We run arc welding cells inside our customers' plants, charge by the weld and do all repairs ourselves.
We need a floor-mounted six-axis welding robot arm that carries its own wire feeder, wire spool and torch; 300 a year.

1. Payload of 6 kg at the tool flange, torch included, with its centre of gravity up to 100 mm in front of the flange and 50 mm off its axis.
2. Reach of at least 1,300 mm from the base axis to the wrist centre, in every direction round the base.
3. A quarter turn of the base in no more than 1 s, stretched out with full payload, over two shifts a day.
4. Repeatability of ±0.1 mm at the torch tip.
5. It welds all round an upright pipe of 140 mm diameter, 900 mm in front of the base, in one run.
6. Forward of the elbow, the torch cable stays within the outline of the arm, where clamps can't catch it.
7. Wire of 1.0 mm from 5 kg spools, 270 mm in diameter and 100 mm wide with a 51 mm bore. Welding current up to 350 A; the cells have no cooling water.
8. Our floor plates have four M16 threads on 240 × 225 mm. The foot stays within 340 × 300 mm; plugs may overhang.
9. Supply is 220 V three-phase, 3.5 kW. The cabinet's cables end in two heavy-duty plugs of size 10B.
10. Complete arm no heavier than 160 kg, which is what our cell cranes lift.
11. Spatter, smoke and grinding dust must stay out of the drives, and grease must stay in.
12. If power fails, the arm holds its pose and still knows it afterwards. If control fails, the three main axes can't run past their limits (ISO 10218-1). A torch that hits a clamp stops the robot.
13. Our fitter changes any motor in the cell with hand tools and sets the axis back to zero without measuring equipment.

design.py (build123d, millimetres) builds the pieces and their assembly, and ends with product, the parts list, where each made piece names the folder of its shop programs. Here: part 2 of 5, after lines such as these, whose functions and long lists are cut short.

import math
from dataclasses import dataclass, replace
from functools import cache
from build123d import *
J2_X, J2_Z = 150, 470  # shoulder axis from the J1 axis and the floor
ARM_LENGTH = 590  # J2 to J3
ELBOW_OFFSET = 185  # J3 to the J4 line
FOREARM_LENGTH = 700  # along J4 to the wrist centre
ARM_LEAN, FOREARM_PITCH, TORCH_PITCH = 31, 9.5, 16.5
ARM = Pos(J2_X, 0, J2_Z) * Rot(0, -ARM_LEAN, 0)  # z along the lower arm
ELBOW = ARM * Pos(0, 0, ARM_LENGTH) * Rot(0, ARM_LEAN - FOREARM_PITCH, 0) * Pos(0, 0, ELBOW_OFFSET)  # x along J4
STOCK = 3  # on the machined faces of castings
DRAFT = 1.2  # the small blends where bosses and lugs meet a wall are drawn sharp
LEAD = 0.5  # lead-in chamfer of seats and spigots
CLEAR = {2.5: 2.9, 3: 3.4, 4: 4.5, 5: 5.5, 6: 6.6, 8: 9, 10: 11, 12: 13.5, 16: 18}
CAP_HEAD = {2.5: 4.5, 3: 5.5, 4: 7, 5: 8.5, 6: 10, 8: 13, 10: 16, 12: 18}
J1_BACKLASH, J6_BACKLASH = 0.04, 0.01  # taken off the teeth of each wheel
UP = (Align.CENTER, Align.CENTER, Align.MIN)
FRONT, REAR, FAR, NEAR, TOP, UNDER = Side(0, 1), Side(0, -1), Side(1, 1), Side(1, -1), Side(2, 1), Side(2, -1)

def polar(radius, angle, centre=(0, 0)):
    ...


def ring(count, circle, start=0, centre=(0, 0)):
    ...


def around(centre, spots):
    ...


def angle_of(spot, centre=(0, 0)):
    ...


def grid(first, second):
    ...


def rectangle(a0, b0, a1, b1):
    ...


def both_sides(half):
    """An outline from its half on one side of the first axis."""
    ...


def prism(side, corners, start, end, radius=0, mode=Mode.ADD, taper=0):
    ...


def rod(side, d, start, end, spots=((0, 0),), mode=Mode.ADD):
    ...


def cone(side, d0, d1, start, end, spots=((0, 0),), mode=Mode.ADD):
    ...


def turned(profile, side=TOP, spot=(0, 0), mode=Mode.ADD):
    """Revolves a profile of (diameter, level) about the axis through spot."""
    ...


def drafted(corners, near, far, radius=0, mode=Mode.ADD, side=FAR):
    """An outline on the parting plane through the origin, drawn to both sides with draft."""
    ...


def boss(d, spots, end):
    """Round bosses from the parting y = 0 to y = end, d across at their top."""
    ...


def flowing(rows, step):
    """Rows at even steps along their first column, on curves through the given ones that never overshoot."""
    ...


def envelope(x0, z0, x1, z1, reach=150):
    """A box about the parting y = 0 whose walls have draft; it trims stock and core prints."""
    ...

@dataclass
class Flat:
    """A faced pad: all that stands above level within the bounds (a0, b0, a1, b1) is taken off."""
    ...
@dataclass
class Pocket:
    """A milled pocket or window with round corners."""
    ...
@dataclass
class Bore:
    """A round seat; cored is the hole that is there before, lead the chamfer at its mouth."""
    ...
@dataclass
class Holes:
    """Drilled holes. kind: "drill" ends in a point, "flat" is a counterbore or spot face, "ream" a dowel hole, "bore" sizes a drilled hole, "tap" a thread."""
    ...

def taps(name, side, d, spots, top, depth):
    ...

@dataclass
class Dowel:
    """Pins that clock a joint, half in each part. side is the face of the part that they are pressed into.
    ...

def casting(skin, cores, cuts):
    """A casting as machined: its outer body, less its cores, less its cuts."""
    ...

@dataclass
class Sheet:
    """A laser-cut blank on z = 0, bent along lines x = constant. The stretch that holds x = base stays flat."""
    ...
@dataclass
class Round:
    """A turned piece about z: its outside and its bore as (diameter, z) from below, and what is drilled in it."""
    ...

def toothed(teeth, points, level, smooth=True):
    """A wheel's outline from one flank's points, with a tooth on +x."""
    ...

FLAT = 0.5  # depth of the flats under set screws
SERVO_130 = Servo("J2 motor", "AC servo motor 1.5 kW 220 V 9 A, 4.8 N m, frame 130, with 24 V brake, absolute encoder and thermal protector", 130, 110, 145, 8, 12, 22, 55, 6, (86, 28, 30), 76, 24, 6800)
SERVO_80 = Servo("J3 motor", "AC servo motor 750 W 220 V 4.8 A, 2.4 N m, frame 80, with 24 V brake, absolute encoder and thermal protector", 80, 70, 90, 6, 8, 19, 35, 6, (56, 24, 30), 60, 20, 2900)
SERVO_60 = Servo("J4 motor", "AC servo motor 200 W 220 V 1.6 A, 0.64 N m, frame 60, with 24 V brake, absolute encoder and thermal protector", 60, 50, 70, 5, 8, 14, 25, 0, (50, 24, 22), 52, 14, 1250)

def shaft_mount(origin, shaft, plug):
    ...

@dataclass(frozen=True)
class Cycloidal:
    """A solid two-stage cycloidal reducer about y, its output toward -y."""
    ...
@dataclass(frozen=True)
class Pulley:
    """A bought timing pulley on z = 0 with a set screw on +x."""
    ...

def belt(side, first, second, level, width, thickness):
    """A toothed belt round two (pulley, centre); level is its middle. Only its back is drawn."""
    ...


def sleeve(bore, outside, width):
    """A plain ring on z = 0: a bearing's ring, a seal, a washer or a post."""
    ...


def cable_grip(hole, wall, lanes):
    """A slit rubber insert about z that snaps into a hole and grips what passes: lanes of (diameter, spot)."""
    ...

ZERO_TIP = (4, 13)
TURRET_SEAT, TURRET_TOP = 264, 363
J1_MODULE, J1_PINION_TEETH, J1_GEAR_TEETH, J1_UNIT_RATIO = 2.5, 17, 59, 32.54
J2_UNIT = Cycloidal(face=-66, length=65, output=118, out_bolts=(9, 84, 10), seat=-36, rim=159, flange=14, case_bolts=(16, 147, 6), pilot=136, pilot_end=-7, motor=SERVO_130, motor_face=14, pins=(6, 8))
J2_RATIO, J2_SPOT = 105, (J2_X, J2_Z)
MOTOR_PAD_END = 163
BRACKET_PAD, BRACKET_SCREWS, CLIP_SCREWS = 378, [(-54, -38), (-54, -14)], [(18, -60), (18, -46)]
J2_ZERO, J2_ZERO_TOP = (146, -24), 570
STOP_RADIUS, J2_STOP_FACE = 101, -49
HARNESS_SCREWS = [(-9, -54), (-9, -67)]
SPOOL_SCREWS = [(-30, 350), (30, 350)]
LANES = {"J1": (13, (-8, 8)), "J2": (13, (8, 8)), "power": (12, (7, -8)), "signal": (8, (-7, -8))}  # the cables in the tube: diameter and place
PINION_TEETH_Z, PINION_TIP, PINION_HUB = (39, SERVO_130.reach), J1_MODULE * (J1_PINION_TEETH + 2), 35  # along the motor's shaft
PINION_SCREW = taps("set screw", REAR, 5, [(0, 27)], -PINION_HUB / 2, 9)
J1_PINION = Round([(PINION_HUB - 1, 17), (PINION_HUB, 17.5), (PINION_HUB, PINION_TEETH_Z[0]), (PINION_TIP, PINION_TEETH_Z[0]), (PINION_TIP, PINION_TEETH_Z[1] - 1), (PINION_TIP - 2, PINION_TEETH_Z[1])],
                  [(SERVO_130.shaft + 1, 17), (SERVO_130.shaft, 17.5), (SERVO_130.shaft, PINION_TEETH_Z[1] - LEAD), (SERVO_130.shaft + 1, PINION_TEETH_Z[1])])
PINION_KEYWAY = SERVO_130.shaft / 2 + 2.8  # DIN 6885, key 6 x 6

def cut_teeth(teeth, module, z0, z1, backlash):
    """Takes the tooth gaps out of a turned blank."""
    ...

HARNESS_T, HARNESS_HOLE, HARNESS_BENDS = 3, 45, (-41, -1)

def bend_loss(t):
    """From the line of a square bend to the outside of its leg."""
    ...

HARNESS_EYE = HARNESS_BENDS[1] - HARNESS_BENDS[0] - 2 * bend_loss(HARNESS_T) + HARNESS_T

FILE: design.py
HARNESS_BRACKET = Sheet(HARNESS_T, [(-75, -4), (HARNESS_BENDS[0] + 8, -4), (HARNESS_BENDS[1] - 8, -28), (HARNESS_EYE + 28, -28, 26), (HARNESS_EYE + 28, 28, 26), (HARNESS_BENDS[1] - 8, 28), (HARNESS_BENDS[0] + 8, 22), (-75, 22)],
                        holes=[(CLEAR[5], [(y, -x) for x, y in HARNESS_SCREWS]), (HARNESS_HOLE, [(HARNESS_EYE, 0)])], bends=list(zip(HARNESS_BENDS, (90, -90))), base=-60, rounding=3)
HARNESS_PLACE = Pos(0, 0, TURRET_TOP) * Rot(0, 0, 90)
CLAMP_Z = TURRET_TOP + HARNESS_BRACKET.seats([(HARNESS_EYE, 0)])[0].position.Z - HARNESS_T / 2


def make_harness_bracket():
    return HARNESS_BRACKET.part()


def make_cable_clamp():
    return cable_grip(HARNESS_HOLE, HARNESS_T, LANES.values())


def make_j1_pinion():
    with BuildPart() as part:
        J1_PINION.turn()
        cut_teeth(J1_PINION_TEETH, J1_MODULE, *PINION_TEETH_Z, J1_BACKLASH)
        prism(TOP, rectangle(0, -SERVO_130.key / 2, PINION_KEYWAY, SERVO_130.key / 2), 0, SERVO_130.reach, mode=Mode.SUBTRACT)
        PINION_SCREW.cut()
    return part.part


# Two tongues on the turret, notched for the ties of the user's lines.
CABLE_BRACKET = Sheet(3, both_sides([(5, 16), (76, 16), (77, 13), (82, 13), (83, 16), (112, 16), (118, 19)]), holes=[(CLEAR[6], [(-y, 0) for _, y in BRACKET_SCREWS])], bends=[(58, -27)], base=20)
CABLE_CLIP = Sheet(3, both_sides([(39, 10), (85, 10), (86, 8), (90, 8), (91, 10), (98, 10)]), holes=[(CLEAR[4], [(-y, 0) for _, y in CLIP_SCREWS])], bends=[(78, -25)], base=50, rounding=0.6)
BRACKET_PLACE, CLIP_PLACE = Pos(BRACKET_SCREWS[0][0], 0, BRACKET_PAD) * Rot(0, 0, -90), Pos(CLIP_SCREWS[0][0], 0, TURRET_TOP) * Rot(0, 0, -90)


def make_cable_bracket():
    return CABLE_BRACKET.part()


def make_cable_clip():
    return CABLE_CLIP.part()


# ---------------------------------------------------------------- wire spool
SPOOL_SPOT, SPOOL_D, SPOOL_BORE = (-22, 388), 270, 51
SPOOL_WIDTH, DRIVE_PIN = 100, (10, (44.5, 0))  # spool D270: its width, and the hole that drives it
SPINDLE, SPINDLE_FLOOR, SPOOL_Z, HUB_THREAD, HUB_END, NUT_HEIGHT = 30, 8, (6, 6 + SPOOL_WIDTH), 48, 120, 10
BUSH_D = 12  # of the two bushes that keep the live wire off the bracket and the shell
GUIDE_X, GUIDE_BEND = -128, 553
GUIDE_SCREWS = [(GUIDE_BEND + 32, GUIDE_X), (GUIDE_BEND + 58, GUIDE_X)]
SPOOL_BRACKET = Sheet(6, [(336, -50), (336, 46), (372, 46), (420, 0), (GUIDE_BEND - 36, GUIDE_X + 20), (GUIDE_BEND + 74, GUIDE_X + 20), (GUIDE_BEND + 74, GUIDE_X - 20), (GUIDE_BEND - 44, GUIDE_X - 20), (380, -58)],
                      holes=[(CLEAR[8], [s[::-1] for s in SPOOL_SCREWS]), (CLEAR[3], GUIDE_SCREWS), (BUSH_D + 1, [(GUIDE_BEND + 45, GUIDE_X)])], threads=[(6, [SPOOL_SPOT[::-1]])], bends=[(GUIDE_BEND, 90)], base=400, rounding=4)
SPOOL_STAND = Plane((0, MOTOR_PAD_END, 0), x_dir=(0, 0, 1), z_dir=(0, 1, 0)).location
WIRE_GUIDE = Sheet(6, rectangle(-34, -19, 26, 19), holes=[(BUSH_D, [(0, 0)])], threads=[(3, [(-13, 0), (13, 0)])], rounding=12)  # as thick as the bracket, to hold its threads
GUIDE_PLACE = SPOOL_STAND * SPOOL_BRACKET.seats([(GUIDE_BEND + 45, GUIDE_X)], under=True)[0]
SPOOL = SPOOL_STAND * Pos(*SPOOL_SPOT[::-1], SPOOL_BRACKET.t)  # z along the hub, x up
SHELL_RIM, SHELL_D, SHELL_DEPTH, SHELL_WALL, SHELL_FLANGE = 326, 300, 110, 1.7, 2
SHELL_BOSS = (100, HUB_END + 6)  # over the nut: diameter and depth
SHELL_CIRCLE, SHELL_TURN = 314, -45  # the turn puts the outlet under the wire guide
SHELL_SCREWS = ring(4, SHELL_CIRCLE, 65)
SPOOL_BACK = Sheet(6, [(x, y, SHELL_RIM / 2 - 0.05) for x, y in rectangle(-SHELL_RIM / 2, -SHELL_RIM / 2, SHELL_RIM / 2, SHELL_RIM / 2)],
                   holes=[(4, ring(4, SHELL_CIRCLE, 65 + SHELL_TURN)), (SPINDLE + 0.4, [(0, 0)]), (15, [(z - SPOOL_SPOT[1], x - SPOOL_SPOT[0]) for x, z in SPOOL_SCREWS])])
SHELL_OUTLET, OUTLET_FACE = (BUSH_D, 50), SHELL_D / 2 - 0.1  # for the wire: diameter and height


def make_spool_bracket():
    return SPOOL_BRACKET.part()


def make_wire_guide():
    return WIRE_GUIDE.part()


def make_spool_back():
    return SPOOL_BACK.part()


def shell_dome(grow):
    """The shell's inside, grown by a wall."""
    with BuildPart() as part:
        corners = [(0, -1), (SHELL_D / 2 + grow, -1), (SHELL_D / 2 - 5 + grow, SHELL_DEPTH + grow, 10 + grow), ((SHELL_BOSS[0] + grow) / 2, SHELL_DEPTH + grow, 8 - grow),
                   ((SHELL_BOSS[0] + grow) / 2 - 12, SHELL_BOSS[1] + grow, 6 + grow), (0, SHELL_BOSS[1] + grow)]
        revolve(FAR.face(corners), Axis.Z)
    return part.part


def make_spool_shell():
    with BuildPart() as part:
        add(shell_dome(SHELL_WALL))
        turned([(0, 0), (SHELL_RIM, 0), (SHELL_RIM, SHELL_FLANGE), (0, SHELL_FLANGE)])
        add(shell_dome(0), mode=Mode.SUBTRACT)
        split(bisect_by=Plane.XY)
        rod(TOP, CLEAR[3], 0, SHELL_FLANGE, SHELL_SCREWS, Mode.SUBTRACT)
        rod(FRONT, SHELL_OUTLET[0], 0, SHELL_D, [(0, SHELL_OUTLET[1])], Mode.SUBTRACT)
    return part.part


def make_spool_hub():
    """The spindle stands on the bracket through the back, so that its screw clamps metal only."""
    with BuildPart() as part:
        turned([(CLEAR[6], -SPOOL_BACK.t), (SPINDLE, -SPOOL_BACK.t), (SPINDLE, 0), (60, 0), (60, 3), (SPINDLE, 3), (SPINDLE, HUB_END), (40, HUB_END), (40, HUB_END + 3), (18, HUB_END + 3), (18, SPINDLE_FLOOR), (CLEAR[6], SPINDLE_FLOOR)])
    return part.part


def make_spool_drum():
    """Its thread takes spools from 98 to 103 wide."""
    with BuildPart() as part:
        turned([(SPINDLE + 0.1, 3), (104, 3), (104, SPOOL_Z[0]), (SPOOL_BORE - 0.5, SPOOL_Z[0]), (SPOOL_BORE - 0.5, SPOOL_Z[1] - 6), (HUB_THREAD, SPOOL_Z[1] - 6), (HUB_THREAD, HUB_END), (SPINDLE + 0.1, HUB_END)])
        rod(TOP, DRIVE_PIN[0] - 0.5, SPOOL_Z[0], SPOOL_Z[0] + 14, [DRIVE_PIN[1]])
    return part.part


def make_spool_nut():
    with BuildPart() as part:
        extrude(toothed(12, [(31, 10), (34, 6)], SPOOL_Z[1], False), amount=NUT_HEIGHT, dir=(0, 0, 1))
        rod(TOP, HUB_THREAD, SPOOL_Z[1], HUB_END, mode=Mode.SUBTRACT)
    return part.part


def make_spool():
    back, front = SPOOL_Z
    with BuildPart() as part:
        turned([(SPOOL_BORE, back), (SPOOL_D, back), (SPOOL_D, back + 4), (SPOOL_D - 30, back + 4), (SPOOL_D - 30, front - 4), (SPOOL_D, front - 4), (SPOOL_D, front), (SPOOL_BORE, front)])
        for z0, z1 in ((back, back + 46), (front - 46, front)):
            turned([(110, z0), (200, z0), (200, z1), (110, z1)], mode=Mode.SUBTRACT)
        rod(TOP, DRIVE_PIN[0], back, front, [DRIVE_PIN[1]], Mode.SUBTRACT)
    return part.part


def make_wire_bush():
    """Through bracket and guide: flared below, with a push-in socket for the wire conduit above."""
    under, top = -SPOOL_BRACKET.t, WIRE_GUIDE.t
    with BuildPart() as part:
        turned([(12, under - 3), (18, under - 3), (18, under), (BUSH_D + 0.04, under), (BUSH_D + 0.04, top), (8, top), (8, -1), (3, -1), (3, -3)])
    return part.part


def make_wire_eyelet():
    """Flared both ways, and bonded in with epoxy."""
    with BuildPart() as part:
        turned([(10, -6), (BUSH_D - 0.1, -6), (BUSH_D - 0.1, 0), (16, 0), (16, 2), (10, 2), (5, -1), (5, -3)])
    return part.part


def make_thumb_screw():
    """Holds the shell, and goes in dry."""
    with BuildPart() as part:
        turned([(0, -8), (2.4, -8), (3, -7.7), (3, 0), (6, 0), (6, 3), (0, 3)])
        extrude(toothed(16, [(3.6, 7), (4, 3)], 3, False), amount=6, dir=(0, 0, 1))
    return part.part


# ---------------------------------------------------------------- lower arm
J3_UNIT = Cycloidal(face=-79, length=62, output=88, out_bolts=(9, 60, 8), seat=-54, rim=124, flange=12, case_bolts=(12, 113, 5), pilot=102, pilot_end=-24, motor=SERVO_80, motor_face=-4, pins=(4, 6))
J3_RATIO = 105
ARM_PARTING, CHANNEL_FACE, ARM_WALL = -110, -177, 8
# z, half width, y of the inner face, y of the crease, half width and y of the outer face, half width and y of the mouth, y of the floor
ARM_ROWS = [
    (0, 81, -66, -114, 62, -124, 56, -108, -87),
    (50, 76, -78, -128, 57, -143, 51, -126, -88),
    (96, 67, -98, -145, 49, -163, 43, -146, -105),
    (124, 60, -103, -146, 38, -176, 31, -155, -110),
    (145, 56, -104, -146, 35, -179, 21, -166, -111),
    (200, 50, -104, -145, 33, -179, 20, -167, -111),
    (310, 46, -104, -143, 32, -179, 20, -167, -111),
    (420, 45, -104, -142, 32, -179, 20, -167, -111),
    (462, 48, -102, -139, 33, -179, 21, -165, -109),
    (482, 50, -99, -137, 35, -174, 28, -152, -106),
    (516, 55, -91, -131, 42, -155, 37, -128, -99),
    (560, 60, -81, -119, 47, -134, 42, -110, -97),
    (ARM_LENGTH, 62, -79, -114, 47, -124, 41, -110, -97),
]
ARM_STEP, PRINT_END = 14, -205
# A wall under the caps and the channel closes the arm to a box from hub to hub
BOX_WALL = (-1, -8.5)  # from the lip of the mouth
BOX_OUTLINE = [(90, -10), (90, ARM_LENGTH + 30), (25, ARM_LENGTH - 55, 25), (-25, ARM_LENGTH - 55, 25), (-90, ARM_LENGTH + 30), (-90, -10), (-35, 72, 30), (35, 72, 30)]
J2_SEAT, J3_SEAT, PILOT_DEPTH = -84, -95, 3  # under the bolt heads
J2_BOLTS, J3_BOLTS = J2_UNIT.out_threads.spots, around((0, ARM_LENGTH), J3_UNIT.out_threads.spots)
SHOULDER_POST, ELBOW_POST, POST_D = (-42, -4), (-27, ARM_LENGTH - 30), 11
CAP_TOPS, CAP_WALL, CAP_GAP, CAP_LIFT = (-114, -117), 2.8, 1.4, 2.2
CAP_FEET, FOOT_GAP = ([(22, -12)], [(14, ARM_LENGTH + 10)]), 1.5  # they land on the floor when a cap is pushed
CABLE_HOLES, CABLE_HOLE_D, GROMMET_LEVELS, TRUNK_LANES = [(0, 118), (0, 470)], 32, (-105, -104), {"power": 6, "signal": -7}
ARM_FIXTURE = [(0, -27), (-24, 13), *(polar(40, angle, (0, ARM_LENGTH)) for angle in (105, 305))]  # hold the casting on the mill's plate
ARM_EARTH = (0, 20)
CHANNEL_SCREWS = grid((-26, 26), (150, 308, 458))
ARM_MARK = (66, ARM_LENGTH - 6)  # a pin goes through it into the elbow to zero J3, in the pose as drawn
J2_ZERO_LEAN = 20  # J2 is zeroed with the arm so far back: a pin in the arm then meets the zero plate's tip
J2_MARK = polar(J2_ZERO_TOP + 1 - J2_Z, angle_of((J2_ZERO[0] - ZERO_TIP[0], J2_ZERO_TOP + 1), J2_SPOT) - J2_ZERO_LEAN)
# Buffers on the arm's lugs meet the stop bolts about 2 degrees beyond each end of the ranges of J2 and J3.
BUFFER, J2_DOG, J2_DOG_FACE = (CAP_HEAD[10], 24, 10), polar(STOP_RADIUS, 63), J2_UNIT.face + PILOT_DEPTH
J3_DOGS, J3_DOG_FACE = grid((-12.5, 12.5), [ARM_LENGTH - 84]), -69

ARM_CUTS = [
    Flat("shoulder face", FAR, J2_DOG_FACE, (-85, -85, 85, 110)),
    Flat("J3 dog face", FAR, J3_DOG_FACE, (-32, ARM_LENGTH - 102, 32, ARM_LENGTH - 66)),
    Bore("elbow face", FAR, 124, J3_UNIT.face + PILOT_DEPTH + STOCK + 1, J3_UNIT.face + PILOT_DEPTH, (0, ARM_LENGTH), lead=0, fit=False),
    Bore("J2 pilot", FAR, J2_UNIT.output, J2_UNIT.face + PILOT_DEPTH, J2_UNIT.face),
    Bore("J3 pilot", FAR, J3_UNIT.output, J3_UNIT.face + PILOT_DEPTH, J3_UNIT.face, (0, ARM_LENGTH)),
    *(Bore("cable way", FAR, CABLE_HOLE_D, -90, -116, spot, lead=0, fit=False) for spot in CABLE_HOLES),
    Holes("fixture holes", FAR, 5.5, ARM_FIXTURE, J2_UNIT.face, 34),
    J2_UNIT.out_dowel.holes(),
    J3_UNIT.out_dowel.holes((0, ARM_LENGTH)),
    Holes("J2 zero hole", FAR, 6, [J2_MARK], J2_DOG_FACE, 12, "ream"),
    taps("J2 dog thread", FAR, 10, [J2_DOG], J2_DOG_FACE, 18.5),
    taps("J3 dog threads", FAR, 10, J3_DOGS, J3_DOG_FACE, 18.5),
    Holes("J2 bolt holes", FAR, CLEAR[10], J2_BOLTS, J2_UNIT.face, 26),
    Holes("J3 bolt holes", FAR, CLEAR[8], J3_BOLTS, J3_UNIT.face, 21),
    taps("shoulder cap thread", FAR, 5, [SHOULDER_POST], J2_UNIT.face, 24),
    taps("J2 drain", FAR, 6, [(0, 0)], J2_UNIT.face, J2_UNIT.face - J2_SEAT + 6),
    taps("J3 drain", FAR, 6, [(0, ARM_LENGTH)], J3_UNIT.face, J3_UNIT.face - J3_SEAT + 6),
    Flat("channel face", NEAR, CHANNEL_FACE, (-45, 110, 45, 500)),
    Holes("J2 bolt seats", NEAR, 19, J2_BOLTS, J2_SEAT - 6, 6, "flat"),
    Holes("J3 bolt seats", NEAR, 15, J3_BOLTS, J3_SEAT - 4, 4, "flat"),
    Holes("shoulder cap and drain seats", NEAR, 13, [SHOULDER_POST, (0, 0)], J2_SEAT - 6, 6, "flat"),
    Holes("elbow cap and drain seats", NEAR, 13, [ELBOW_POST, (0, ARM_LENGTH)], J3_SEAT - 4, 4, "flat"),
    Holes("earth seat", NEAR, 22, [ARM_EARTH], J2_SEAT - 6, 6, "flat"),
    taps("earth thread", NEAR, 6, [ARM_EARTH], J2_SEAT, 12),
    taps("elbow cap thread", NEAR, 5, [ELBOW_POST], J3_SEAT, 9.5),
    taps("channel threads", NEAR, 4, CHANNEL_SCREWS, CHANNEL_FACE, 8),
    Holes("J3 zero hole", NEAR, 5, [ARM_MARK], ARM_PARTING - 2, 32, "ream"),
]


def arm_body(half_section):
    """A loft through the rows' sections, closed by a half turn of the first and the last."""
    rows = flowing(ARM_ROWS, ARM_STEP)
    whole = lambda half: [*half, *((-c[0], *c[1:]) for c in reversed(half))]
    with BuildPart() as part:
        loft([TOP.face(whole(half_section(*row[1:])), row[0]) for row in rows])
        for row, way in ((rows[0], 1), (rows[-1], -1)):
            half = half_section(*row[1:])
            revolve(TOP.face([(0, half[0][1]), *half, (0, half[-1][1])], row[0]), Axis((0, 0, row[0]), (0, way, 0)), 180)
    return part.part


@cache
def arm_skin():
    def section(half, inner, crease, face_half, face, *_):
        lean = lambda y: half - abs(y - ARM_PARTING) / 35
        return [(lean(inner), inner, 3), (half, ARM_PARTING), (lean(crease), crease, 5), (face_half, face, 3)]

    with BuildPart() as part:
        add(arm_body(section))
        cone(FAR, 158, 155, J2_UNIT.face - 30, J2_UNIT.face + PILOT_DEPTH + STOCK)
        cone(FAR, 119, 117, J3_UNIT.face - 20, J3_UNIT.face + PILOT_DEPTH + STOCK, [(0, ARM_LENGTH)])
        cone(FAR, 29, 25, ARM_PARTING, J2_DOG_FACE + STOCK, [J2_DOG])
        cone(FAR, 24, 20, ARM_PARTING, J2_DOG_FACE + STOCK, [J2_MARK])
        prism(FAR, [J2_MARK, polar(70, angle_of(J2_MARK)), polar(70, angle_of(J2_DOG) - 7), polar(STOP_RADIUS, angle_of(J2_DOG) - 3)], ARM_PARTING, J2_DOG_FACE - 2, 3, taper=DRAFT)
        prism(FAR, around((0, J3_DOGS[0][1]), rectangle(-25, -12, 25, 12)), ARM_PARTING, J3_DOG_FACE + STOCK, 11, taper=DRAFT)
        for end in (ARM_PARTING - 2, J3_UNIT.face - 3):
            prism(FAR, rectangle(ARM_MARK[0] - 14, ARM_MARK[1] - 7, ARM_MARK[0] + 6, ARM_MARK[1] + 7), ARM_PARTING, end, 5, taper=2 * DRAFT)
    return part.part


@cache
def arm_core():
    def section(half, inner, crease, face_half, face, mouth, lip, floor):
        return [(half - ARM_WALL - 1, floor, 3), (half - ARM_WALL, (crease + 4) * 0.7 + (lip + floor) * 0.15 + max(0, crease + 128) * 0.6), (mouth, lip), (mouth - (lip - PRINT_END) / 40, PRINT_END)]

    with BuildPart() as wall:
        prism(FAR, BOX_OUTLINE, PRINT_END, 0)
        add(cap_layer(flowing(ARM_ROWS, ARM_STEP), *BOX_WALL), mode=Mode.INTERSECT)
    with BuildPart() as part:
        add(arm_body(section))
        add(wall.part, mode=Mode.SUBTRACT)
    return part.part


def make_lower_arm():
    return casting(arm_skin(), arm_core(), ARM_CUTS)


# The caps lie in the arm's mouth, each on a post, over the bolts. Their rows run from the joint's axis toward the waist.
SHOULDER_CAP_ROWS = [row for row in flowing(ARM_ROWS, ARM_STEP) if row[0] < 130]
ELBOW_CAP_ROWS = [row for row in flowing(ARM_ROWS, ARM_STEP) if row[0] > 475][::-1]


def cap_layer(rows, outer, inner):
    """What lies between two heights over the lip of the arm's mouth."""
    run = math.copysign(100, rows[-1][0] - rows[0][0])
    faces = [[(-100, y - lift, z) for z, y in [(rows[0][0] - run, rows[0][7]), *((row[0], row[7]) for row in rows), (rows[-1][0] + run, rows[-1][7])]] for lift in (outer, inner)]
    edges = [edge for f in faces for edge in (Edge.make_line(*f[:2]), Edge.make_spline(f[1:-1]), Edge.make_line(*f[-2:]))]
    return Solid.extrude(Face(Wire([*edges, *(Edge.make_line(faces[0][k], faces[1][k]) for k in (0, -1))])), (200, 0, 0))


def arm_cap(rows, post, seat, top, feet):
    z0, r, way = rows[0][0], rows[0][6] - CAP_GAP, math.copysign(1, rows[-1][0] - rows[0][0])
    flanks = [[(side * (row[6] - CAP_GAP), -190, row[0]) for row in rows] for side in (1, -1)]
    plan = Wire([*(Edge.make_spline(f) for f in flanks), Edge.make_line(flanks[0][-1], flanks[1][-1]), Edge.make_three_point_arc(flanks[0][0], (0, -190, z0 - way * r), flanks[1][0])])
    with BuildPart() as props:
        for spot in feet:
            floor = min(flowing(ARM_ROWS, 1), key=lambda row: abs(row[0] - spot[1]))[-1] - FOOT_GAP
            loft([FAR.face(around(spot, rectangle(-5 - grow, -0.8 - grow, 5 + grow, 0.8 + grow)), y) for grow, y in ((0, floor), (0.7, floor - 80))])
        add(cap_layer(rows, CAP_LIFT + CAP_WALL / 2, -120), mode=Mode.INTERSECT)
    with BuildPart() as part:
        extrude(Face(plan), amount=100, dir=(0, 1, 0))
        add(cap_layer(rows, CAP_LIFT + CAP_WALL, CAP_LIFT), mode=Mode.INTERSECT)
        turned([(0, seat), (POST_D - 1, seat), (POST_D, top + 6), (POST_D + 3, top + 2.5), (POST_D + 2, top), (0, top)], FAR, post)
        add(props.part)
        if way < 0:
            cone(FAR, 51, 47, top + 3, top + 1, [(0, z0)])
        turned([(0, seat), (CLEAR[5] + 0.6, seat), (CLEAR[5], top + 2.85), (11.2, top), (0, top)], FAR, post, Mode.SUBTRACT)
    return part.part


def make_shoulder_cap():
    return arm_cap(SHOULDER_CAP_ROWS, SHOULDER_POST, J2_SEAT, CAP_TOPS[0], CAP_FEET[0])


def make_elbow_cap():
    return arm_cap(ELBOW_CAP_ROWS, ELBOW_POST, J3_SEAT, CAP_TOPS[1], CAP_FEET[1])


def trunk_grip(wall):
    return cable_grip(CABLE_HOLE_D, wall, [(LANES[name][0], (lane, 0)) for name, lane in TRUNK_LANES.items()])


def make_arm_grommet():
    """Lines a cable hole and clamps both trunks."""
    return trunk_grip(15)


def make_stop_buffer():
    bore, outside, height = BUFFER
    return sleeve(bore - 0.3, outside, height)


CHANNEL_COVER = Sheet(2, both_sides([(96, 21), (101, 21), (102, 18.5), (107, 18.5), (108, 21), (117, 21), (126, 34), (160, 34), (300, 32), (450, 32), (481, 32), (489, 23), (497, 23), (498, 20.5), (503, 20.5), (504, 23), (511, 23)]),
                      holes=[(CLEAR[4], [s[::-1] for s in CHANNEL_SCREWS])], bends=[(134, 22), (474, 22)], base=300, rounding=0.6)
CHANNEL = ARM * Plane((0, CHANNEL_FACE, 0), x_dir=(0, 0, 1), z_dir=(0, -1, 0)).location


def make_channel_cover():
    return CHANNEL_COVER.part()


# ---------------------------------------------------------------- elbow, with J3, J4 and the feeder
J3_SPOT = (0, -ELBOW_OFFSET)
J3_AXIS = ELBOW * Pos(0, 0, -ELBOW_OFFSET)
J3_MOTOR = ELBOW * shaft_mount((0, J3_UNIT.motor_face, -ELBOW_OFFSET), (0, -1, 0), (1, 0, 0))
BARREL_REAR, BARREL_FRONT, BARREL_R, BARREL_ROOM = 84, 234, 73, 128
BARREL_RADII = [73.5, 75, 74.5, 77.5, 74.5, 78, 79, 78, 74]  # of the rear face, from the top to the bottom
WEB_NEAR, WEB_FAR, WEB_FRONT, BULKHEAD = -42, 12, 196, 189
FEEDER_PAD, TAB_FACE = -124, 104
WEB_PROFILE = [(-48, FEEDER_PAD + STOCK, 4), (BARREL_REAR - 4, FEEDER_PAD + STOCK), (BARREL_REAR - 4, -40), (WEB_FRONT + STOCK, -40), (WEB_FRONT + STOCK, -147, 5), (TAB_FACE + STOCK, -175), (TAB_FACE + STOCK, -194, 4),
               (60, -207, 15), (42, -243, 4), (-20, -243), (-48, -160)]
WEB_BLEND = [(0, -20), (0, -112), (WEB_NEAR + 0.5, -112), (WEB_NEAR - 1, -86, 50), (-70, -24)]
CHIN = -241
BAY_SECTION = [(0, -147), (22, -146), (104, -68, 8), (104, -52, 8), (70, -8), (0, 0)]  # holds the J4 motor
BAY_ROOM = [(-34, -40), (-34, -110, 6), (52, -110, 4), (90, -71, 6), (88, -56, 6), (58, -18)]
WEB_ROOM = [(112, -100), (112, -164), (BULKHEAD, -140), (BULKHEAD, -100)]
J3_STOPS, J3_GREASE, GROMMET, GROMMET_FACE = [(63, -131), (81, -158)], (75, -188), (127, -128), -43
SIDE_FACE, SIDE_SCREWS = -63, [(160, -47), (221, -47), (221, -69), (160, -78)]
SIDE_OUTLINE = [(154, -41), (227, -41), (227, -75), (189, -75), (189, -84), (154, -84)]
GUARD_SCREWS = [(13, -95), (13, -133), (94, -64)]
TAB_SCREWS = [(-26, -185), (-2, -185)]
FEEDER_SCREWS = grid((-32, 14), (-14, 3))
REAR_SCREWS = [polar(69.3, 45), polar(69.3, 135), polar(71, 205), (96, -60)]
J3_MARK = polar(math.dist(ARM_MARK, (0, ARM_LENGTH)), angle_of(ARM_MARK, (0, ARM_LENGTH)) + ARM_LEAN - FOREARM_PITCH, J3_SPOT)
TRUNK_SCREWS, TRUNK_PAD = [(0, -133), (-15, -133)], WEB_FAR + 0.5
# The J4 reducer is screwed to the forearm from behind on the bench, and then to the bulkhead through the elbow's open rear
J4_SEAT, J4_CASE, J4_PILOT, J4_RIM, J4_OUTPUT, J4_BORE, J4_SHAFT = 204, 110, 80, 132, 100, 46, 56
J4_FLANGE, J4_FACE, J4_BOLT_SEAT = (225, 235), 238, BULKHEAD + 4
J4_THREADS, J4_OUT_BOLTS = taps("case threads", REAR, 5, ring(8, 96, 22.5), J4_SEAT, 10), ring(8, 120, 22.5)
J4_CASE_DOWEL, J4_OUT_DOWEL = Dowel(FRONT, 4, [(0, 48)], J4_SEAT, diamond=True), Dowel(REAR, 4, [(0, 60)], J4_FLANGE[1], diamond=True)
J4_MOTOR_SPOT, J4_MOTOR_FACE, J4_PULLEY_X, J4_POSTS = (24, -78), 163, 175, [(-20, -98), (70, -66)]
# One flange each, on opposite sides: the belt slides onto the large pulley, and the motor's pulley into the belt
J4_RATIO, J4_DRIVER, J4_PULLEY = 50, Pulley(28, 5, SERVO_60.shaft, 12, 4, (0,)), Pulley(48, 5, J4_SHAFT, 12, 4, (1,))
J4_MOTOR = ELBOW * shaft_mount((J4_MOTOR_FACE, *J4_MOTOR_SPOT), (1, 0, 0), (0, 0, 1))
J4_WHEEL = ELBOW * shaft_mount((J4_PULLEY_X, 0, 0), (1, 0, 0), (0, 0, 1))
ALONG_J4 = ELBOW * Plane.YZ.location  # z along J4, x and y the elbow's y and z

ELBOW_CUTS = [
    Flat("J3 reducer face", NEAR, J3_UNIT.seat, (-72, -255, 98, -114)),
    Bore("J3 reducer seat", NEAR, J3_UNIT.pilot, J3_UNIT.seat, J3_UNIT.face + J3_UNIT.length - 4, J3_SPOT, cored=62, lead=1),
    Bore("J3 motor seat", NEAR, SERVO_80.pilot, J3_UNIT.face + J3_UNIT.length - 4, J3_UNIT.motor_face + 1, J3_SPOT, cored=62, lead=0),
    Pocket("side cover face", NEAR, rectangle(150, -88, 231, -39), 4.5, SIDE_FACE - 5, SIDE_FACE),
    Pocket("belt window", NEAR, rectangle(167, -72, 187, -52), 6.5, SIDE_FACE, -30),
    Holes("grommet seat", NEAR, 50, [GROMMET], GROMMET_FACE - 4, 4, "flat"),
    Bore("grommet hole", NEAR, 30, GROMMET_FACE, -30, GROMMET, lead=0, fit=False),
    taps("J3 reducer threads", NEAR, 5, around(J3_SPOT, J3_UNIT.case_spots), J3_UNIT.seat, 10),

    J3_UNIT.case_dowel.holes(J3_SPOT),
    Holes("J3 zero hole", NEAR, 5, [J3_MARK], J3_UNIT.seat, 8, "ream"),
    taps("stop bolt threads", NEAR, 12, J3_STOPS, J3_UNIT.seat, 23),
    taps("grease port", NEAR, 6, [J3_GREASE], J3_UNIT.seat, 20),
    taps("side cover threads", NEAR, 4, SIDE_SCREWS, SIDE_FACE, 8),
    Pocket("J3 motor face", FAR, rectangle(-43, -ELBOW_OFFSET - 43, 43, -ELBOW_OFFSET + 43), 8.5, WEB_FAR + 1, J3_UNIT.motor_face),
    Pocket("chin", FAR, rectangle(-52, CHIN - 26, 58, CHIN), 8.5, WEB_FAR + 1, J3_UNIT.seat + 15),
    SERVO_80.gland(FAR, J3_UNIT.motor_face, J3_SPOT),
    taps("J3 motor threads", FAR, 6, around(J3_SPOT, SERVO_80.bolts), J3_UNIT.motor_face, 10),
    Pocket("trunk bracket pad", FAR, rectangle(-30, -147, 14, -119), 6.5, TRUNK_PAD + 4, TRUNK_PAD),
    taps("trunk bracket threads", FAR, 5, TRUNK_SCREWS, TRUNK_PAD, 9.5),
    Flat("J4 face", FRONT, BARREL_FRONT, (-85, -85, 85, 85)),
    Bore("J4 reducer room", FRONT, J4_RIM + 2, BARREL_FRONT, J4_SEAT, cored=J4_PILOT - 8, lead=1, fit=False),
    Bore("J4 reducer seat", FRONT, J4_PILOT, J4_SEAT, BULKHEAD - 1, cored=J4_PILOT - 8),
    Pocket("guard face", FRONT, [(2, -79), (30, -76), (58, -56), (76, -40), (114, -40), (114, -78), (30, -154), (2, -154)], 6.5, WEB_FRONT + 4, WEB_FRONT),
    Pocket("pulley window", FRONT, [(22, -86), (64, -80), (22, -122)], 6.5, WEB_FRONT, BULKHEAD - 1),
    Pocket("under cover face", FRONT, rectangle(-48, -200, 18, -176.5), 4.5, TAB_FACE + 4, TAB_FACE),
    Holes("J4 bolt holes", FRONT, CLEAR[5], J4_THREADS.spots, J4_SEAT, 16),
    J4_CASE_DOWEL.holes(),
    taps("guard threads", FRONT, 4, GUARD_SCREWS, WEB_FRONT, 8.5),
    taps("motor post threads", FRONT, 5, J4_POSTS, WEB_FRONT + STOCK, 12),
    taps("under cover threads", FRONT, 4, TAB_SCREWS, TAB_FACE, 8),
    Pocket("rear cover face", REAR, rectangle(-86, -115, 116, 88), 10.5, BARREL_REAR - 9, BARREL_REAR),
    Holes("motor post seats", REAR, 17, J4_POSTS, BULKHEAD - STOCK, STOCK, "flat"),
    Holes("J4 bolt seats", REAR, 11, J4_THREADS.spots, BULKHEAD - 1, J4_BOLT_SEAT - BULKHEAD + 1, "flat"),
    taps("rear cover threads", REAR, 4, REAR_SCREWS, BARREL_REAR, 9),
    Pocket("feeder pad", TOP, rectangle(-58, -64, 38, 24), 10.5, FEEDER_PAD + 6, FEEDER_PAD),
    taps("feeder threads", TOP, 6, FEEDER_SCREWS, FEEDER_PAD, 10),
]


def barrel_section(x, radii):
    points = [(x, *polar(r, 90 - 22.5 * k)) for k, r in enumerate([*radii, *radii[-2:0:-1]])]
    return Face(Wire([Edge.make_spline(points, periodic=True, parameters=list(range(len(points) + 1)))]))


def zero_mark(x0, x1):
    """A lug with a line on the near side of the J4 seam."""
    prism(FAR, rectangle(x0, -12, x1, 12), -66, -BARREL_R - 4, 3, taper=5)
    prism(FRONT, [(-BARREL_R - 5, -1.6), (-BARREL_R - 5, 1.6), (-BARREL_R - 2.6, 0)], x0 + 3, x1 - 3, mode=Mode.SUBTRACT)


@cache
def elbow_skin():
    with BuildPart() as barrel:
        loft([barrel_section(BARREL_REAR - 6, BARREL_RADII), barrel_section(BARREL_FRONT + 6, [BARREL_R] * len(BARREL_RADII))])
        zero_mark(BARREL_FRONT - 13, BARREL_FRONT + 5)
        add(envelope(BARREL_REAR - 4.5, -100, BARREL_FRONT + 4, 100), mode=Mode.INTERSECT)
    with BuildPart() as bay:
        prism(FRONT, BAY_SECTION, 70, 210)
        prism(FRONT, WEB_BLEND, 70, 210)
        add(envelope(BARREL_REAR - 4.3, -200, WEB_FRONT + STOCK + 0.6, 100), mode=Mode.INTERSECT)
    with BuildPart() as part:
        drafted(WEB_PROFILE, WEB_NEAR, WEB_FAR)
        fillet([edge for edge in part.faces().sort_by(Axis.Y)[0].edges() if edge.center().Z < -150 and edge.center().X > 0], 2.5)
        cone(FAR, 131, 128, 0, J3_UNIT.seat - STOCK, [J3_SPOT])
        cone(FAR, 131, 130, 0, WEB_FAR - 2, [J3_SPOT])
        boss(23, J3_STOPS, J3_UNIT.seat - STOCK)
        cone(FAR, 40, 22, WEB_NEAR + 1, J3_UNIT.seat + 0.5, J3_STOPS[1:])
        cone(FAR, 25, 17, WEB_NEAR + 1, J3_UNIT.seat + 0.5, [J3_GREASE])
        boss(13, [J3_MARK], J3_UNIT.seat - STOCK)
        prism(FAR, rectangle(-23, -141, 8, -125), 0, TRUNK_PAD + STOCK, 4, taper=DRAFT)
        boss(18, [J3_GREASE, (J3_GREASE[0] - 9, J3_GREASE[1])], J3_UNIT.seat - STOCK)
        cone(FAR, 68, 48, WEB_NEAR + 1, GROMMET_FACE - 2.5, [GROMMET])
        prism(FAR, [(x + math.copysign(2, x - 170), z + math.copysign(2, z + 60)) for x, z in SIDE_OUTLINE], 0, SIDE_FACE - 2.5, 3, taper=DRAFT)
        drafted(rectangle(BARREL_REAR + 3, 66, BARREL_REAR + 30, 79), -16, 16, 2)
        add(bay.part)
        add(barrel.part)
    return part.part


@cache
def elbow_cores():
    """The rooms of the J4 drive and the J3 reducer."""
    with BuildPart() as room:
        turned([(0, 30), (BARREL_ROOM, 30), (BARREL_ROOM, BULKHEAD), (J4_PILOT - 8, BULKHEAD), (J4_PILOT - 8, J4_SEAT + STOCK), (J4_RIM - 5, J4_SEAT + STOCK), (J4_RIM - 5, 290), (0, 290)], FRONT)
        prism(FRONT, BAY_ROOM, BARREL_REAR + 2, BULKHEAD)
        prism(FRONT, [(y, z + abs(y) / 45 * (z < -100) - 1.2 * (z < -100), *r) for y, z, *r in [*BAY_ROOM[:2], (0, BAY_ROOM[1][1]), *BAY_ROOM[2:]]], 30, BARREL_REAR + 2)
        prism(FAR, WEB_ROOM, WEB_NEAR + ARM_WALL, WEB_FAR - ARM_WALL, 6)
        drafted(rectangle(128, -190, 174, -140), -28, 2, 4)
        rod(FRONT, 16, BULKHEAD - 2.5, BULKHEAD, J4_POSTS, Mode.SUBTRACT)
        add(envelope(45, -250, 275, 100), mode=Mode.INTERSECT)
    with BuildPart() as joint:
        turned([(0, -85), (91, -85), (95, -56), (95, -24), (63, -24), (63, 12), (60, 40), (0, 40)], FAR, J3_SPOT)
        prism(FAR, rectangle(25, J3_GREASE[1] - 5, J3_GREASE[0] + 5, J3_GREASE[1] + 5), -37, -15, 3)  # leads the grease past the reducer's case
    return [room.part, joint.part]


def make_elbow():
    return casting(elbow_skin(), elbow_cores(), ELBOW_CUTS)


COVER_WALL, TORCH_WAY, TORCH_CABLE = 3, 28, 18
DOME_HALF, DOME_FLOOR = 33.5, J4_MOTOR_FACE - sum(SERVO_60.lengths) - 2  # over the J4 encoder
BLOCK_SPOT, BLOCK_SIZE = (38, 0), (34, 44)  # the harness's bulkhead connector
BLOCK_THREADS = taps("fixing", REAR, 3, around(BLOCK_SPOT, [(0, -27), (0, 27)]), BARREL_REAR, 8)
BLOCK_OUTLINE = around(BLOCK_SPOT, rectangle(-BLOCK_SIZE[0] / 2, -BLOCK_SIZE[1] / 2, BLOCK_SIZE[0] / 2, BLOCK_SIZE[1] / 2))


def dome_room():
    half = DOME_HALF - COVER_WALL
    with BuildPart() as part:
        prism(FRONT, around(J4_MOTOR_SPOT, rectangle(-half, -half, half, half)), BARREL_REAR, DOME_FLOOR, 13, taper=DRAFT)
        fillet(part.faces().sort_by(Axis.X)[0].edges(), COVER_WALL / 3)
    return part.part


def make_rear_cover():
    x0 = BARREL_REAR - COVER_WALL
    with BuildPart() as part:
        extrude(barrel_section(x0, [r - 0.5 for r in BARREL_RADII]), amount=COVER_WALL, dir=(1, 0, 0))
        prism(FRONT, [(-41, -40), (-41, -114.5, 5), (54, -114.5, 5), (103, -68, 8), (103, -52, 8), (69, -9)], x0, BARREL_REAR)
        prism(FRONT, around(J4_MOTOR_SPOT, rectangle(-DOME_HALF, -DOME_HALF, DOME_HALF, DOME_HALF)), x0, DOME_FLOOR - COVER_WALL, 16, taper=DRAFT)
        cone(FRONT, TORCH_WAY + 6, TORCH_WAY + 5, x0, x0 - 6)
        fillet([edge for wire in part.faces().filter_by(Plane.YZ).filter_by_position(Axis.X, x0 - 0.1, x0 + 0.1).sort_by(SortBy.AREA)[-1].inner_wires() for edge in wire.edges()], COVER_WALL / 3)
        add(dome_room(), mode=Mode.SUBTRACT)
        cone(FRONT, TORCH_WAY, TORCH_WAY + 0.6, BARREL_REAR, x0 - 6, mode=Mode.SUBTRACT)
        prism(FRONT, [(y + math.copysign(0.4, y - BLOCK_SPOT[0]), z + math.copysign(0.4, z - BLOCK_SPOT[1])) for y, z in BLOCK_OUTLINE], x0, BARREL_REAR, 2, Mode.SUBTRACT)
        rod(FRONT, CLEAR[4], x0, BARREL_REAR, REAR_SCREWS, Mode.SUBTRACT)
        rod(FRONT, CLEAR[3], x0, BARREL_REAR, BLOCK_THREADS.spots, Mode.SUBTRACT)
    return part.part


def make_torch_grommet():
    """Closes the rear cover round the torch cable."""
    return cable_grip(TORCH_WAY, COVER_WALL + 6, [(TORCH_CABLE, (0, 0))])


def make_harness_block():
    with BuildPart() as part:
        prism(FRONT, BLOCK_OUTLINE, BARREL_REAR - 14, BARREL_REAR + 16, 3)
        prism(FRONT, around(BLOCK_SPOT, rectangle(-BLOCK_SIZE[0] / 2, -32, BLOCK_SIZE[0] / 2, 32)), BARREL_REAR, BARREL_REAR + 9, 8)
        BLOCK_THREADS.cut()
    return part.part


def make_j4_case():
    end = J4_FLANGE[0] - 0.2
    with BuildPart() as part:
        turned([(J4_SHAFT + 0.1, 195), (J4_PILOT - 1, 195), (J4_PILOT - 0.03, 195 + LEAD), (J4_PILOT - 0.03, J4_SEAT), (J4_CASE, J4_SEAT), (J4_CASE, end),
                (J4_OUTPUT + 0.1, end), (J4_OUTPUT + 0.1, 218), (80.4, 218), (80.4, 210), (J4_SHAFT + 0.1, 210)], FRONT)
        J4_THREADS.cut()
        J4_CASE_DOWEL.mate()
    return part.part


def make_j4_output():
    (rear, front), pilot, end = J4_FLANGE, J4_OUTPUT - 0.03, J4_FACE - 0.5
    with BuildPart() as part:
        turned([(80.4, 218.2), (pilot, 218.2), (pilot, rear), (J4_RIM, rear), (J4_RIM, front), (pilot, front), (pilot, end - LEAD), (J4_OUTPUT - 1, end),
                (51.2, end), (51.2, J4_FACE - 2), (J4_BORE - 0.9, J4_FACE - 2), (J4_BORE - 0.9, 224), (80.4, 224)], FRONT)
        rod(FRONT, CLEAR[5], rear, front, J4_OUT_BOLTS, Mode.SUBTRACT)
        J4_OUT_DOWEL.mate()
    return part.part


def make_j4_wave_generator():
    with BuildPart() as part:
        turned([(J4_BORE, J4_PULLEY_X - 1), (J4_SHAFT - 1, J4_PULLEY_X - 1), (J4_SHAFT, J4_PULLEY_X - LEAD), (J4_SHAFT, 210.3), (80, 210.3), (80, 223.7), (J4_BORE, 223.7)], FRONT)
        prism(TOP, rectangle(J4_PULLEY_X - 1, -10, J4_PULLEY_X + J4_PULLEY.width, 10), J4_SHAFT / 2 - FLAT, J4_SHAFT, mode=Mode.SUBTRACT)
    return part.part


def make_j4_belt():
    return belt(FRONT, (J4_DRIVER, J4_MOTOR_SPOT), (J4_PULLEY, (0, 0)), J4_PULLEY_X + J4_PULLEY.width / 2, 9, 1.8)


GUIDE_TUBE = Round([(44, 168), (45, 168.5), (45, J4_FACE - 2), (51, J4_FACE - 2), (51, J4_FACE)], [(42, 168), (40, 170), (40, J4_FACE - 1), (42, J4_FACE)])
J4_PLATE = Sheet(6, [(-29, -84), (-29, -107), (50, -107), (79, -76), (79, -57), (54, -47), (-7, -47)], rounding=4, threads=[(5, around(J4_MOTOR_SPOT, SERVO_60.bolts))], holes=[(SERVO_60.pilot + 0.3, [J4_MOTOR_SPOT])],
                 windows=[(around(spot, rectangle(-2.75, -5.5, 2.75, 4)), 2.7) for spot in J4_POSTS])  # slotted to tension the belt
J4_PLATE_PLACE = ALONG_J4 * Pos(0, 0, J4_MOTOR_FACE)
POST_THREAD = taps("post", REAR, 5, [(0, 0)], J4_MOTOR_FACE + J4_PLATE.t, 10)
SIDE_COVER = Sheet(1.5, SIDE_OUTLINE, holes=[(CLEAR[4], SIDE_SCREWS)], rounding=2.5)
SIDE_PLACE = ELBOW * NEAR.plane(SIDE_FACE).location
GUARD = Sheet(4, [(6, -88), (34, -79), (62, -59), (78, -50), (152, -50), (152, -60), (112, -62), (111, -74), (25, -142), (6, -140)], holes=[(CLEAR[4], GUARD_SCREWS), (3.5, [(143, -55)])], threads=[(4, [(128, -55.5)])], rounding=2)
GUARD_PLACE = ALONG_J4 * Pos(0, 0, WEB_FRONT)
UNDER_COVER = Sheet(1.5, rectangle(-193, -37, -88, 9), holes=[(CLEAR[4], [s[::-1] for s in TAB_SCREWS])], bends=[(-178.5, -73)], base=-186, rounding=2)
UNDER_PLACE = ELBOW * Plane((TAB_FACE + UNDER_COVER.t, 0, 0), x_dir=(0, 0, 1), z_dir=(-1, 0, 0)).location


TRUNK_BEND, TRUNK_EYE = 27, (69, -114)  # the bracket clamps the trunks where the J3 loop ends
TRUNK_BRACKET = Sheet(4, [(-7, -140), (TRUNK_EYE[0] + 23, -140, 20), (TRUNK_EYE[0] + 23, TRUNK_EYE[1] + 23, 20), (TRUNK_EYE[0] - 21, TRUNK_EYE[1] + 23, 20), (TRUNK_EYE[0] - 21, -126), (-7, -126)],
                      holes=[(CLEAR[5], [(-x, z) for x, z in TRUNK_SCREWS]), (CABLE_HOLE_D, [TRUNK_EYE])], bends=[(TRUNK_BEND, 90)], rounding=3)
TRUNK_PLACE = ELBOW * Plane((0, TRUNK_PAD, 0), x_dir=(-1, 0, 0), z_dir=(0, 1, 0)).location
TRUNK_CLAMP = TRUNK_PLACE * TRUNK_BRACKET.seats([TRUNK_EYE])[0] * Pos(0, 0, -TRUNK_BRACKET.t / 2)  # z along the trunks


def make_trunk_bracket():
    return TRUNK_BRACKET.part()


def make_elbow_grommet():
    return trunk_grip(TRUNK_BRACKET.t)


def make_guide_tube():
    return GUIDE_TUBE.part()


def make_j4_motor_plate():
    return J4_PLATE.part()


def make_motor_post():
    with BuildPart() as part:
        prism(FRONT, ring(6, 11.5), POST_THREAD.top, BULKHEAD)
        rod(FRONT, 5, BULKHEAD, BULKHEAD + 6.5)
        POST_THREAD.cut()
    return part.part


def make_side_cover():
    return SIDE_COVER.part()


def make_front_guard():
    return GUARD.part()


def make_under_cover():
    return UNDER_COVER.part()


PAD_SIZE = (62, 42, 3)  # before it is squeezed
PAD_PLACE = UNDER_PLACE * UNDER_COVER.seats([(-130, -13)])[0]  # under the opening in the elbow


def make_under_pad():
    """Cellular rubber on the under cover, drawn as squeezed against the elbow's draft."""
    with BuildPart() as part:
        with Locations(ELBOW.inverse() * PAD_PLACE):
            Box(*PAD_SIZE, align=UP)
        drafted(WEB_PROFILE, WEB_NEAR, WEB_FAR, mode=Mode.SUBTRACT)
    return part.part


def make_grommet():
    """A blind grommet for the user's lines."""
    with BuildPart() as part:
        turned([(0, GROMMET_FACE + 4), (19, GROMMET_FACE + 4), (19, GROMMET_FACE - 4), (44, GROMMET_FACE - 4), (46, GROMMET_FACE - 2.5), (46, GROMMET_FACE), (30.3, GROMMET_FACE), (30.3, GROMMET_FACE + 8), (0, GROMMET_FACE + 8)], FAR)
    return part.part


# The feeder's bracket is two channels, one in the other. Their blanks' x runs across the elbow, their y along it.
FEEDER_FLOOR, SHELF_HALF, SHELF_T, BASE_T, LEG_PLAY = -62, 34, 3, 4, 0.2
BASE_LOSS, SHELF_LOSS = bend_loss(BASE_T), bend_loss(SHELF_T)
BASE_BEND, SHELF_BEND = SHELF_HALF - SHELF_T - LEG_PLAY - BASE_LOSS, SHELF_HALF - SHELF_LOSS
SHELF_BOLTS, SHELF_BOLT_Z = (-110, -14), -92
FEEDER_THREADS = taps("feet", UNDER, 6, grid((-172, -56), (-14, 14)), FEEDER_FLOOR, 10)


def across(half):
    """An outline from its half at positive x."""
    return [*half, *((-c[0], *c[1:]) for c in reversed(half))]


FEEDER_BASE = Sheet(BASE_T, across([(BASE_BEND - 8, -185), (BASE_BEND - 8, -160), (BASE_BEND + 15, -160), (BASE_BEND + 15, -128), (BASE_BEND + 36, -124), (BASE_BEND + 36, 0), (BASE_BEND + 15, 4), (BASE_BEND + 15, 26)]),
                    holes=[(CLEAR[6], [(-y, x) for x, y in FEEDER_SCREWS])], bends=[(-BASE_BEND, 90), (BASE_BEND, 90)], rounding=1.5,
                    threads=[(4, grid([way * (BASE_BEND + SHELF_BOLT_Z - FEEDER_PAD - BASE_LOSS) for way in (-1, 1)], SHELF_BOLTS))])
SHELF_HOLES = grid([way * (SHELF_BEND + FEEDER_FLOOR - SHELF_BOLT_Z - SHELF_LOSS) for way in (-1, 1)], SHELF_BOLTS)
FEEDER_SHELF = Sheet(SHELF_T, across([(SHELF_BEND + 17, -191), (SHELF_BEND + 17, -129), (SHELF_BEND + 37.5, -129), (SHELF_BEND + 37.5, 4)]), bends=[(-SHELF_BEND, -90), (SHELF_BEND, -90)], rounding=1.5,
                     holes=[(5, SHELF_HOLES), (CLEAR[6], [(-y, x) for x, y in FEEDER_THREADS.spots]), (3, grid((-SHELF_BEND - 11.5, SHELF_BEND + 11.5), range(-182, -35, 14)))])
BASE_PLACE, SHELF_PLACE = ELBOW * Pos(0, 0, FEEDER_PAD) * Rot(0, 0, -90), ELBOW * Pos(0, 0, FEEDER_FLOOR - SHELF_T) * Rot(0, 0, -90)
HOOD_REAR, HOOD_FRONT, HOOD_HALF, HOOD_TOP, HOOD_EDGES = -208, -20, 64, 78, (19, 30)
HINGES = [rectangle(x - 11, -22, x + 11, 17) for x in (-160, -42)]
LOUVRES, LOUVRE_LENGTH = grid((-160, -103, -46), (44, 31, -27, -40)), 45
FEEDER_FRONT = [(-43, -57), (44, -57), (44, 14), (1, 14), (1, -37), (-43, -37)]
HOOD_SCREWS, CONTROL_SOCKET, GAS_NIPPLE = [(-4, 8), (-4, -31), (-47, -52)], (-30, -47), (-6, -48)
WIRE_LINE, WIRE_WAY, SOCKET_END = (14, -4), 2, HOOD_FRONT + 14  # inlet, guides, rolls and torch socket lie on one line
CURRENT_STUD = (38, -36)


def make_feeder_base():
    return FEEDER_BASE.part()


def make_feeder_shelf():
    return FEEDER_SHELF.part()


def hood_section(inset):
    half, top = HOOD_HALF - inset, HOOD_TOP - inset
    near, far = (edge - 0.6 * inset for edge in HOOD_EDGES)
    return [(half, FEEDER_FLOOR + 1), (half, top - far, 2), (half - far, top, 2), (near - half, top, 2), (-half, top - near, 2), (-half, FEEDER_FLOOR + 1)]


def make_feeder_hood():
    with BuildPart() as part:
        prism(FRONT, hood_section(0), HOOD_REAR, HOOD_FRONT)
        prism(FRONT, hood_section(1.5), HOOD_REAR + 1.5, HOOD_FRONT - 1.5, mode=Mode.SUBTRACT)
        prism(FRONT, FEEDER_FRONT, HOOD_FRONT - 2, HOOD_FRONT, mode=Mode.SUBTRACT)
        prism(FRONT, rectangle(-0.4, 14, 0.4, HOOD_TOP), HOOD_FRONT - 0.7, HOOD_FRONT, mode=Mode.SUBTRACT)
        rod(FRONT, 18, HOOD_REAR, HOOD_REAR + 2, [WIRE_LINE, CURRENT_STUD], Mode.SUBTRACT)
        cone(FRONT, 4.5, 3, HOOD_FRONT, HOOD_FRONT + 1.2, HOOD_SCREWS)
        for outline in HINGES:
            prism(TOP, outline, HOOD_TOP - 2, HOOD_TOP, 3, Mode.SUBTRACT)
        for way in (-1, 1):
            blade = [(way * (HOOD_HALF - 1), 5), (way * HOOD_HALF, 5), (way * (HOOD_HALF + 3.5), 0), (way * (HOOD_HALF + 2.3), -0.5), (way * (HOOD_HALF - 1), 3.5)]
            with Locations(*((x, way * HOOD_HALF, z - 0.5) for x, z in LOUVRES)):
                Box(LOUVRE_LENGTH - 2, 4, 5, mode=Mode.SUBTRACT)
            with Locations(*((x - LOUVRE_LENGTH / 2, 0, z) for x, z in LOUVRES)):
                add(Solid.extrude(FRONT.face(blade), (LOUVRE_LENGTH, 0, 0)))
            rod(FAR, 7, way * HOOD_HALF, way * (HOOD_HALF + 1.5), [(-173, -54), (-32, -54)])
    return part.part


def make_feeder_chassis():
    """Insulating floor, middle wall with the hood's hinges, front panel with the torch socket, gas nipple and control socket, and the current stud behind."""
    with BuildPart() as part:
        prism(TOP, rectangle(HOOD_REAR + 1.5, 1.5 - HOOD_HALF, HOOD_FRONT - 1.5, HOOD_HALF - 1.5), FEEDER_FLOOR, FEEDER_FLOOR + 12)
        prism(FRONT, rectangle(-46, FEEDER_FLOOR, 47, 17), HOOD_FRONT - 5, HOOD_FRONT - 1.5)
        prism(FAR, rectangle(HOOD_REAR + 1.5, FEEDER_FLOOR, HOOD_FRONT - 1.5, HOOD_TOP - 1.5), -3, 0)
        rod(FRONT, 24, HOOD_FRONT - 2, SOCKET_END, [WIRE_LINE])
        rod(FRONT, WIRE_WAY, HOOD_FRONT - 5, SOCKET_END, [WIRE_LINE], Mode.SUBTRACT)
        prism(FRONT, around(CURRENT_STUD, rectangle(-11, -16, 11, 11)), HOOD_REAR + 1.5, HOOD_REAR + 16)
        rod(FRONT, 10, HOOD_REAR - 14, HOOD_REAR + 2, [CURRENT_STUD])
        rod(FRONT, 15, HOOD_FRONT - 2, HOOD_FRONT + 20, [CONTROL_SOCKET])
        rod(FRONT, 10, HOOD_FRONT + 14, HOOD_FRONT + 20, [CONTROL_SOCKET], Mode.SUBTRACT)
        rod(FRONT, 11, HOOD_FRONT - 2, HOOD_FRONT + 24, [GAS_NIPPLE])
        for x0, x1 in ((HOOD_FRONT - 2, HOOD_FRONT + 5), (HOOD_FRONT + 11, HOOD_FRONT + 19)):
            prism(FRONT, ring(6, 16, centre=GAS_NIPPLE), x0, x1)
        rod(FRONT, 5, HOOD_FRONT + 4, HOOD_FRONT + 24, [GAS_NIPPLE], Mode.SUBTRACT)
        for outline in HINGES:
            prism(TOP, outline, HOOD_TOP - 4, HOOD_TOP + 6, 3)
            rod(FRONT, 8, outline[0][0], outline[1][0], [(0, HOOD_TOP + 6)])
        FEEDER_THREADS.cut()
    return part.part


def make_feeder_drive():
    """Geared motor behind the middle wall."""
    with BuildPart() as part:
        rod(FAR, 62, -38, -3, [(-80, -12)])
        rod(FRONT, 42, -195, -80, [(-25, 22)])
    return part.part


def make_feeder_rolls():
    """Roll plate with two drive rolls, two pressure rolls, the wire's guides and the conduit's coupling, drawn as one."""
    y, z = WIRE_LINE
    with BuildPart() as part:
        prism(FAR, rectangle(-150, z - 40, -40, z + 44), 0, y - 8, 6)
        rod(FAR, 30, y - 8, y + 6, grid((-115, -75), (z - 15.4, z + 15.4)))
        for x0, x1 in ((HOOD_REAR - 14, -132), (-58, HOOD_FRONT - 5)):
            rod(FRONT, 10, x0, x1, [WIRE_LINE])
            prism(FAR, rectangle(max(x0, -150), z - 4, min(x1, -40), z + 4), y - 9, y)
        rod(FRONT, 16, HOOD_REAR - 14, HOOD_REAR + 4, [WIRE_LINE])
        rod(FRONT, WIRE_WAY, HOOD_REAR - 14, HOOD_FRONT, [WIRE_LINE], Mode.SUBTRACT)
    return part.part


# ---------------------------------------------------------------- forearm
FLANGE_REAR, FLANGE_FRONT, FORE_HALF, COVER_FACE, EAR_R = J4_FLANGE[1], 247, 60, 80, 47
J5_SPOT = (FOREARM_LENGTH, 0)
NOSE = FOREARM_LENGTH + EAR_R
FORE_EDGE = [(250, 32, 6), (261, 47, 15), (301, 71, 30), (390, 71, 400), (645, EAR_R, 600), (NOSE, EAR_R, 46), (NOSE, -EAR_R, 46), (665, -EAR_R, 300), (520, -33, 500), (300, -59, 60), (268, -54, 10)]
COVER_SHOULDER = [(260, 31, 6), (269, 43, 15), (309, 66, 30), (392, 65, 400), (645, 43, 600), (NOSE - 3, 43, 42), (NOSE - 3, -44, 42), (665, -44, 300), (520, -30, 500), (305, -56, 60), (274, -51, 10)]
COVER_CROWN = [(283, 26, 6), (290, 36, 15), (322, 56, 30), (400, 53, 400), (640, 35, 600), (NOSE - 9, 35, 34), (NOSE - 9, -35, 34), (675, -35, 60), (560, 1, 300), (430, -15, 200), (297, -6, 8)]
EDGE_SCREWS = [(261, 34), (397, 63.5), (549, 50), (550, -29), (398, -38), (282, -49)]
COVER_SCREWS = {NEAR: [*EDGE_SCREWS, polar(42, 50, J5_SPOT), polar(42, -56, J5_SPOT)], FAR: [*EDGE_SCREWS, polar(41, 0, J5_SPOT)]}
COVER_SEAT, CAST_WALL, COVER_STEPS = 66, 4, {NEAR: (62, 70), FAR: (73, 77)}
COVER_PARTING, COVER_PRINTS = FORE_HALF - 2, [rectangle(300, -20, 420, 40), rectangle(600, -16, 715, 20)]
ROOT_ROOM, ROOM_HALF = [(250, -39), (250, 39), (300, 63), (440, 59), (600, 40), (600, -33), (520, -26), (300, -51)], 44
NEAR_EAR, NEAR_BEAM, FAR_EAR = -27.5, -47.5, 50.5
# A wall shuts the motors off from the open trough, and the torch cable passes them in a conduit
SPATTER_WALL, CONDUIT_SPOT, CONDUIT_HOLE, CONDUIT, CONDUIT_X = (427, 433), (0, -10), 36, (22.6, 28.5), (290, 445)
TROUGH_PLAN = [(434, 0), (436, -ROOM_HALF + 1, 25), (560, -ROOM_HALF + 1), (600, NEAR_BEAM), (800, NEAR_BEAM), (800, FAR_EAR), (600, FAR_EAR), (560, ROOM_HALF - 1), (436, ROOM_HALF - 1, 25)]
FORK_PLAN = [(586, 0), (588, NEAR_BEAM + 2, 12), (604, NEAR_BEAM), (800, NEAR_BEAM), (800, FAR_EAR), (604, FAR_EAR), (588, FAR_EAR - 3, 12)]
J5_MOTOR_SPOT, J6_MOTOR_SPOT, MOTOR_SEAT, BELT_LEVEL = (333, 36), (393, 36), 54, 62
PLATE_SLOTS = [(-31, 0), (31, 0)]
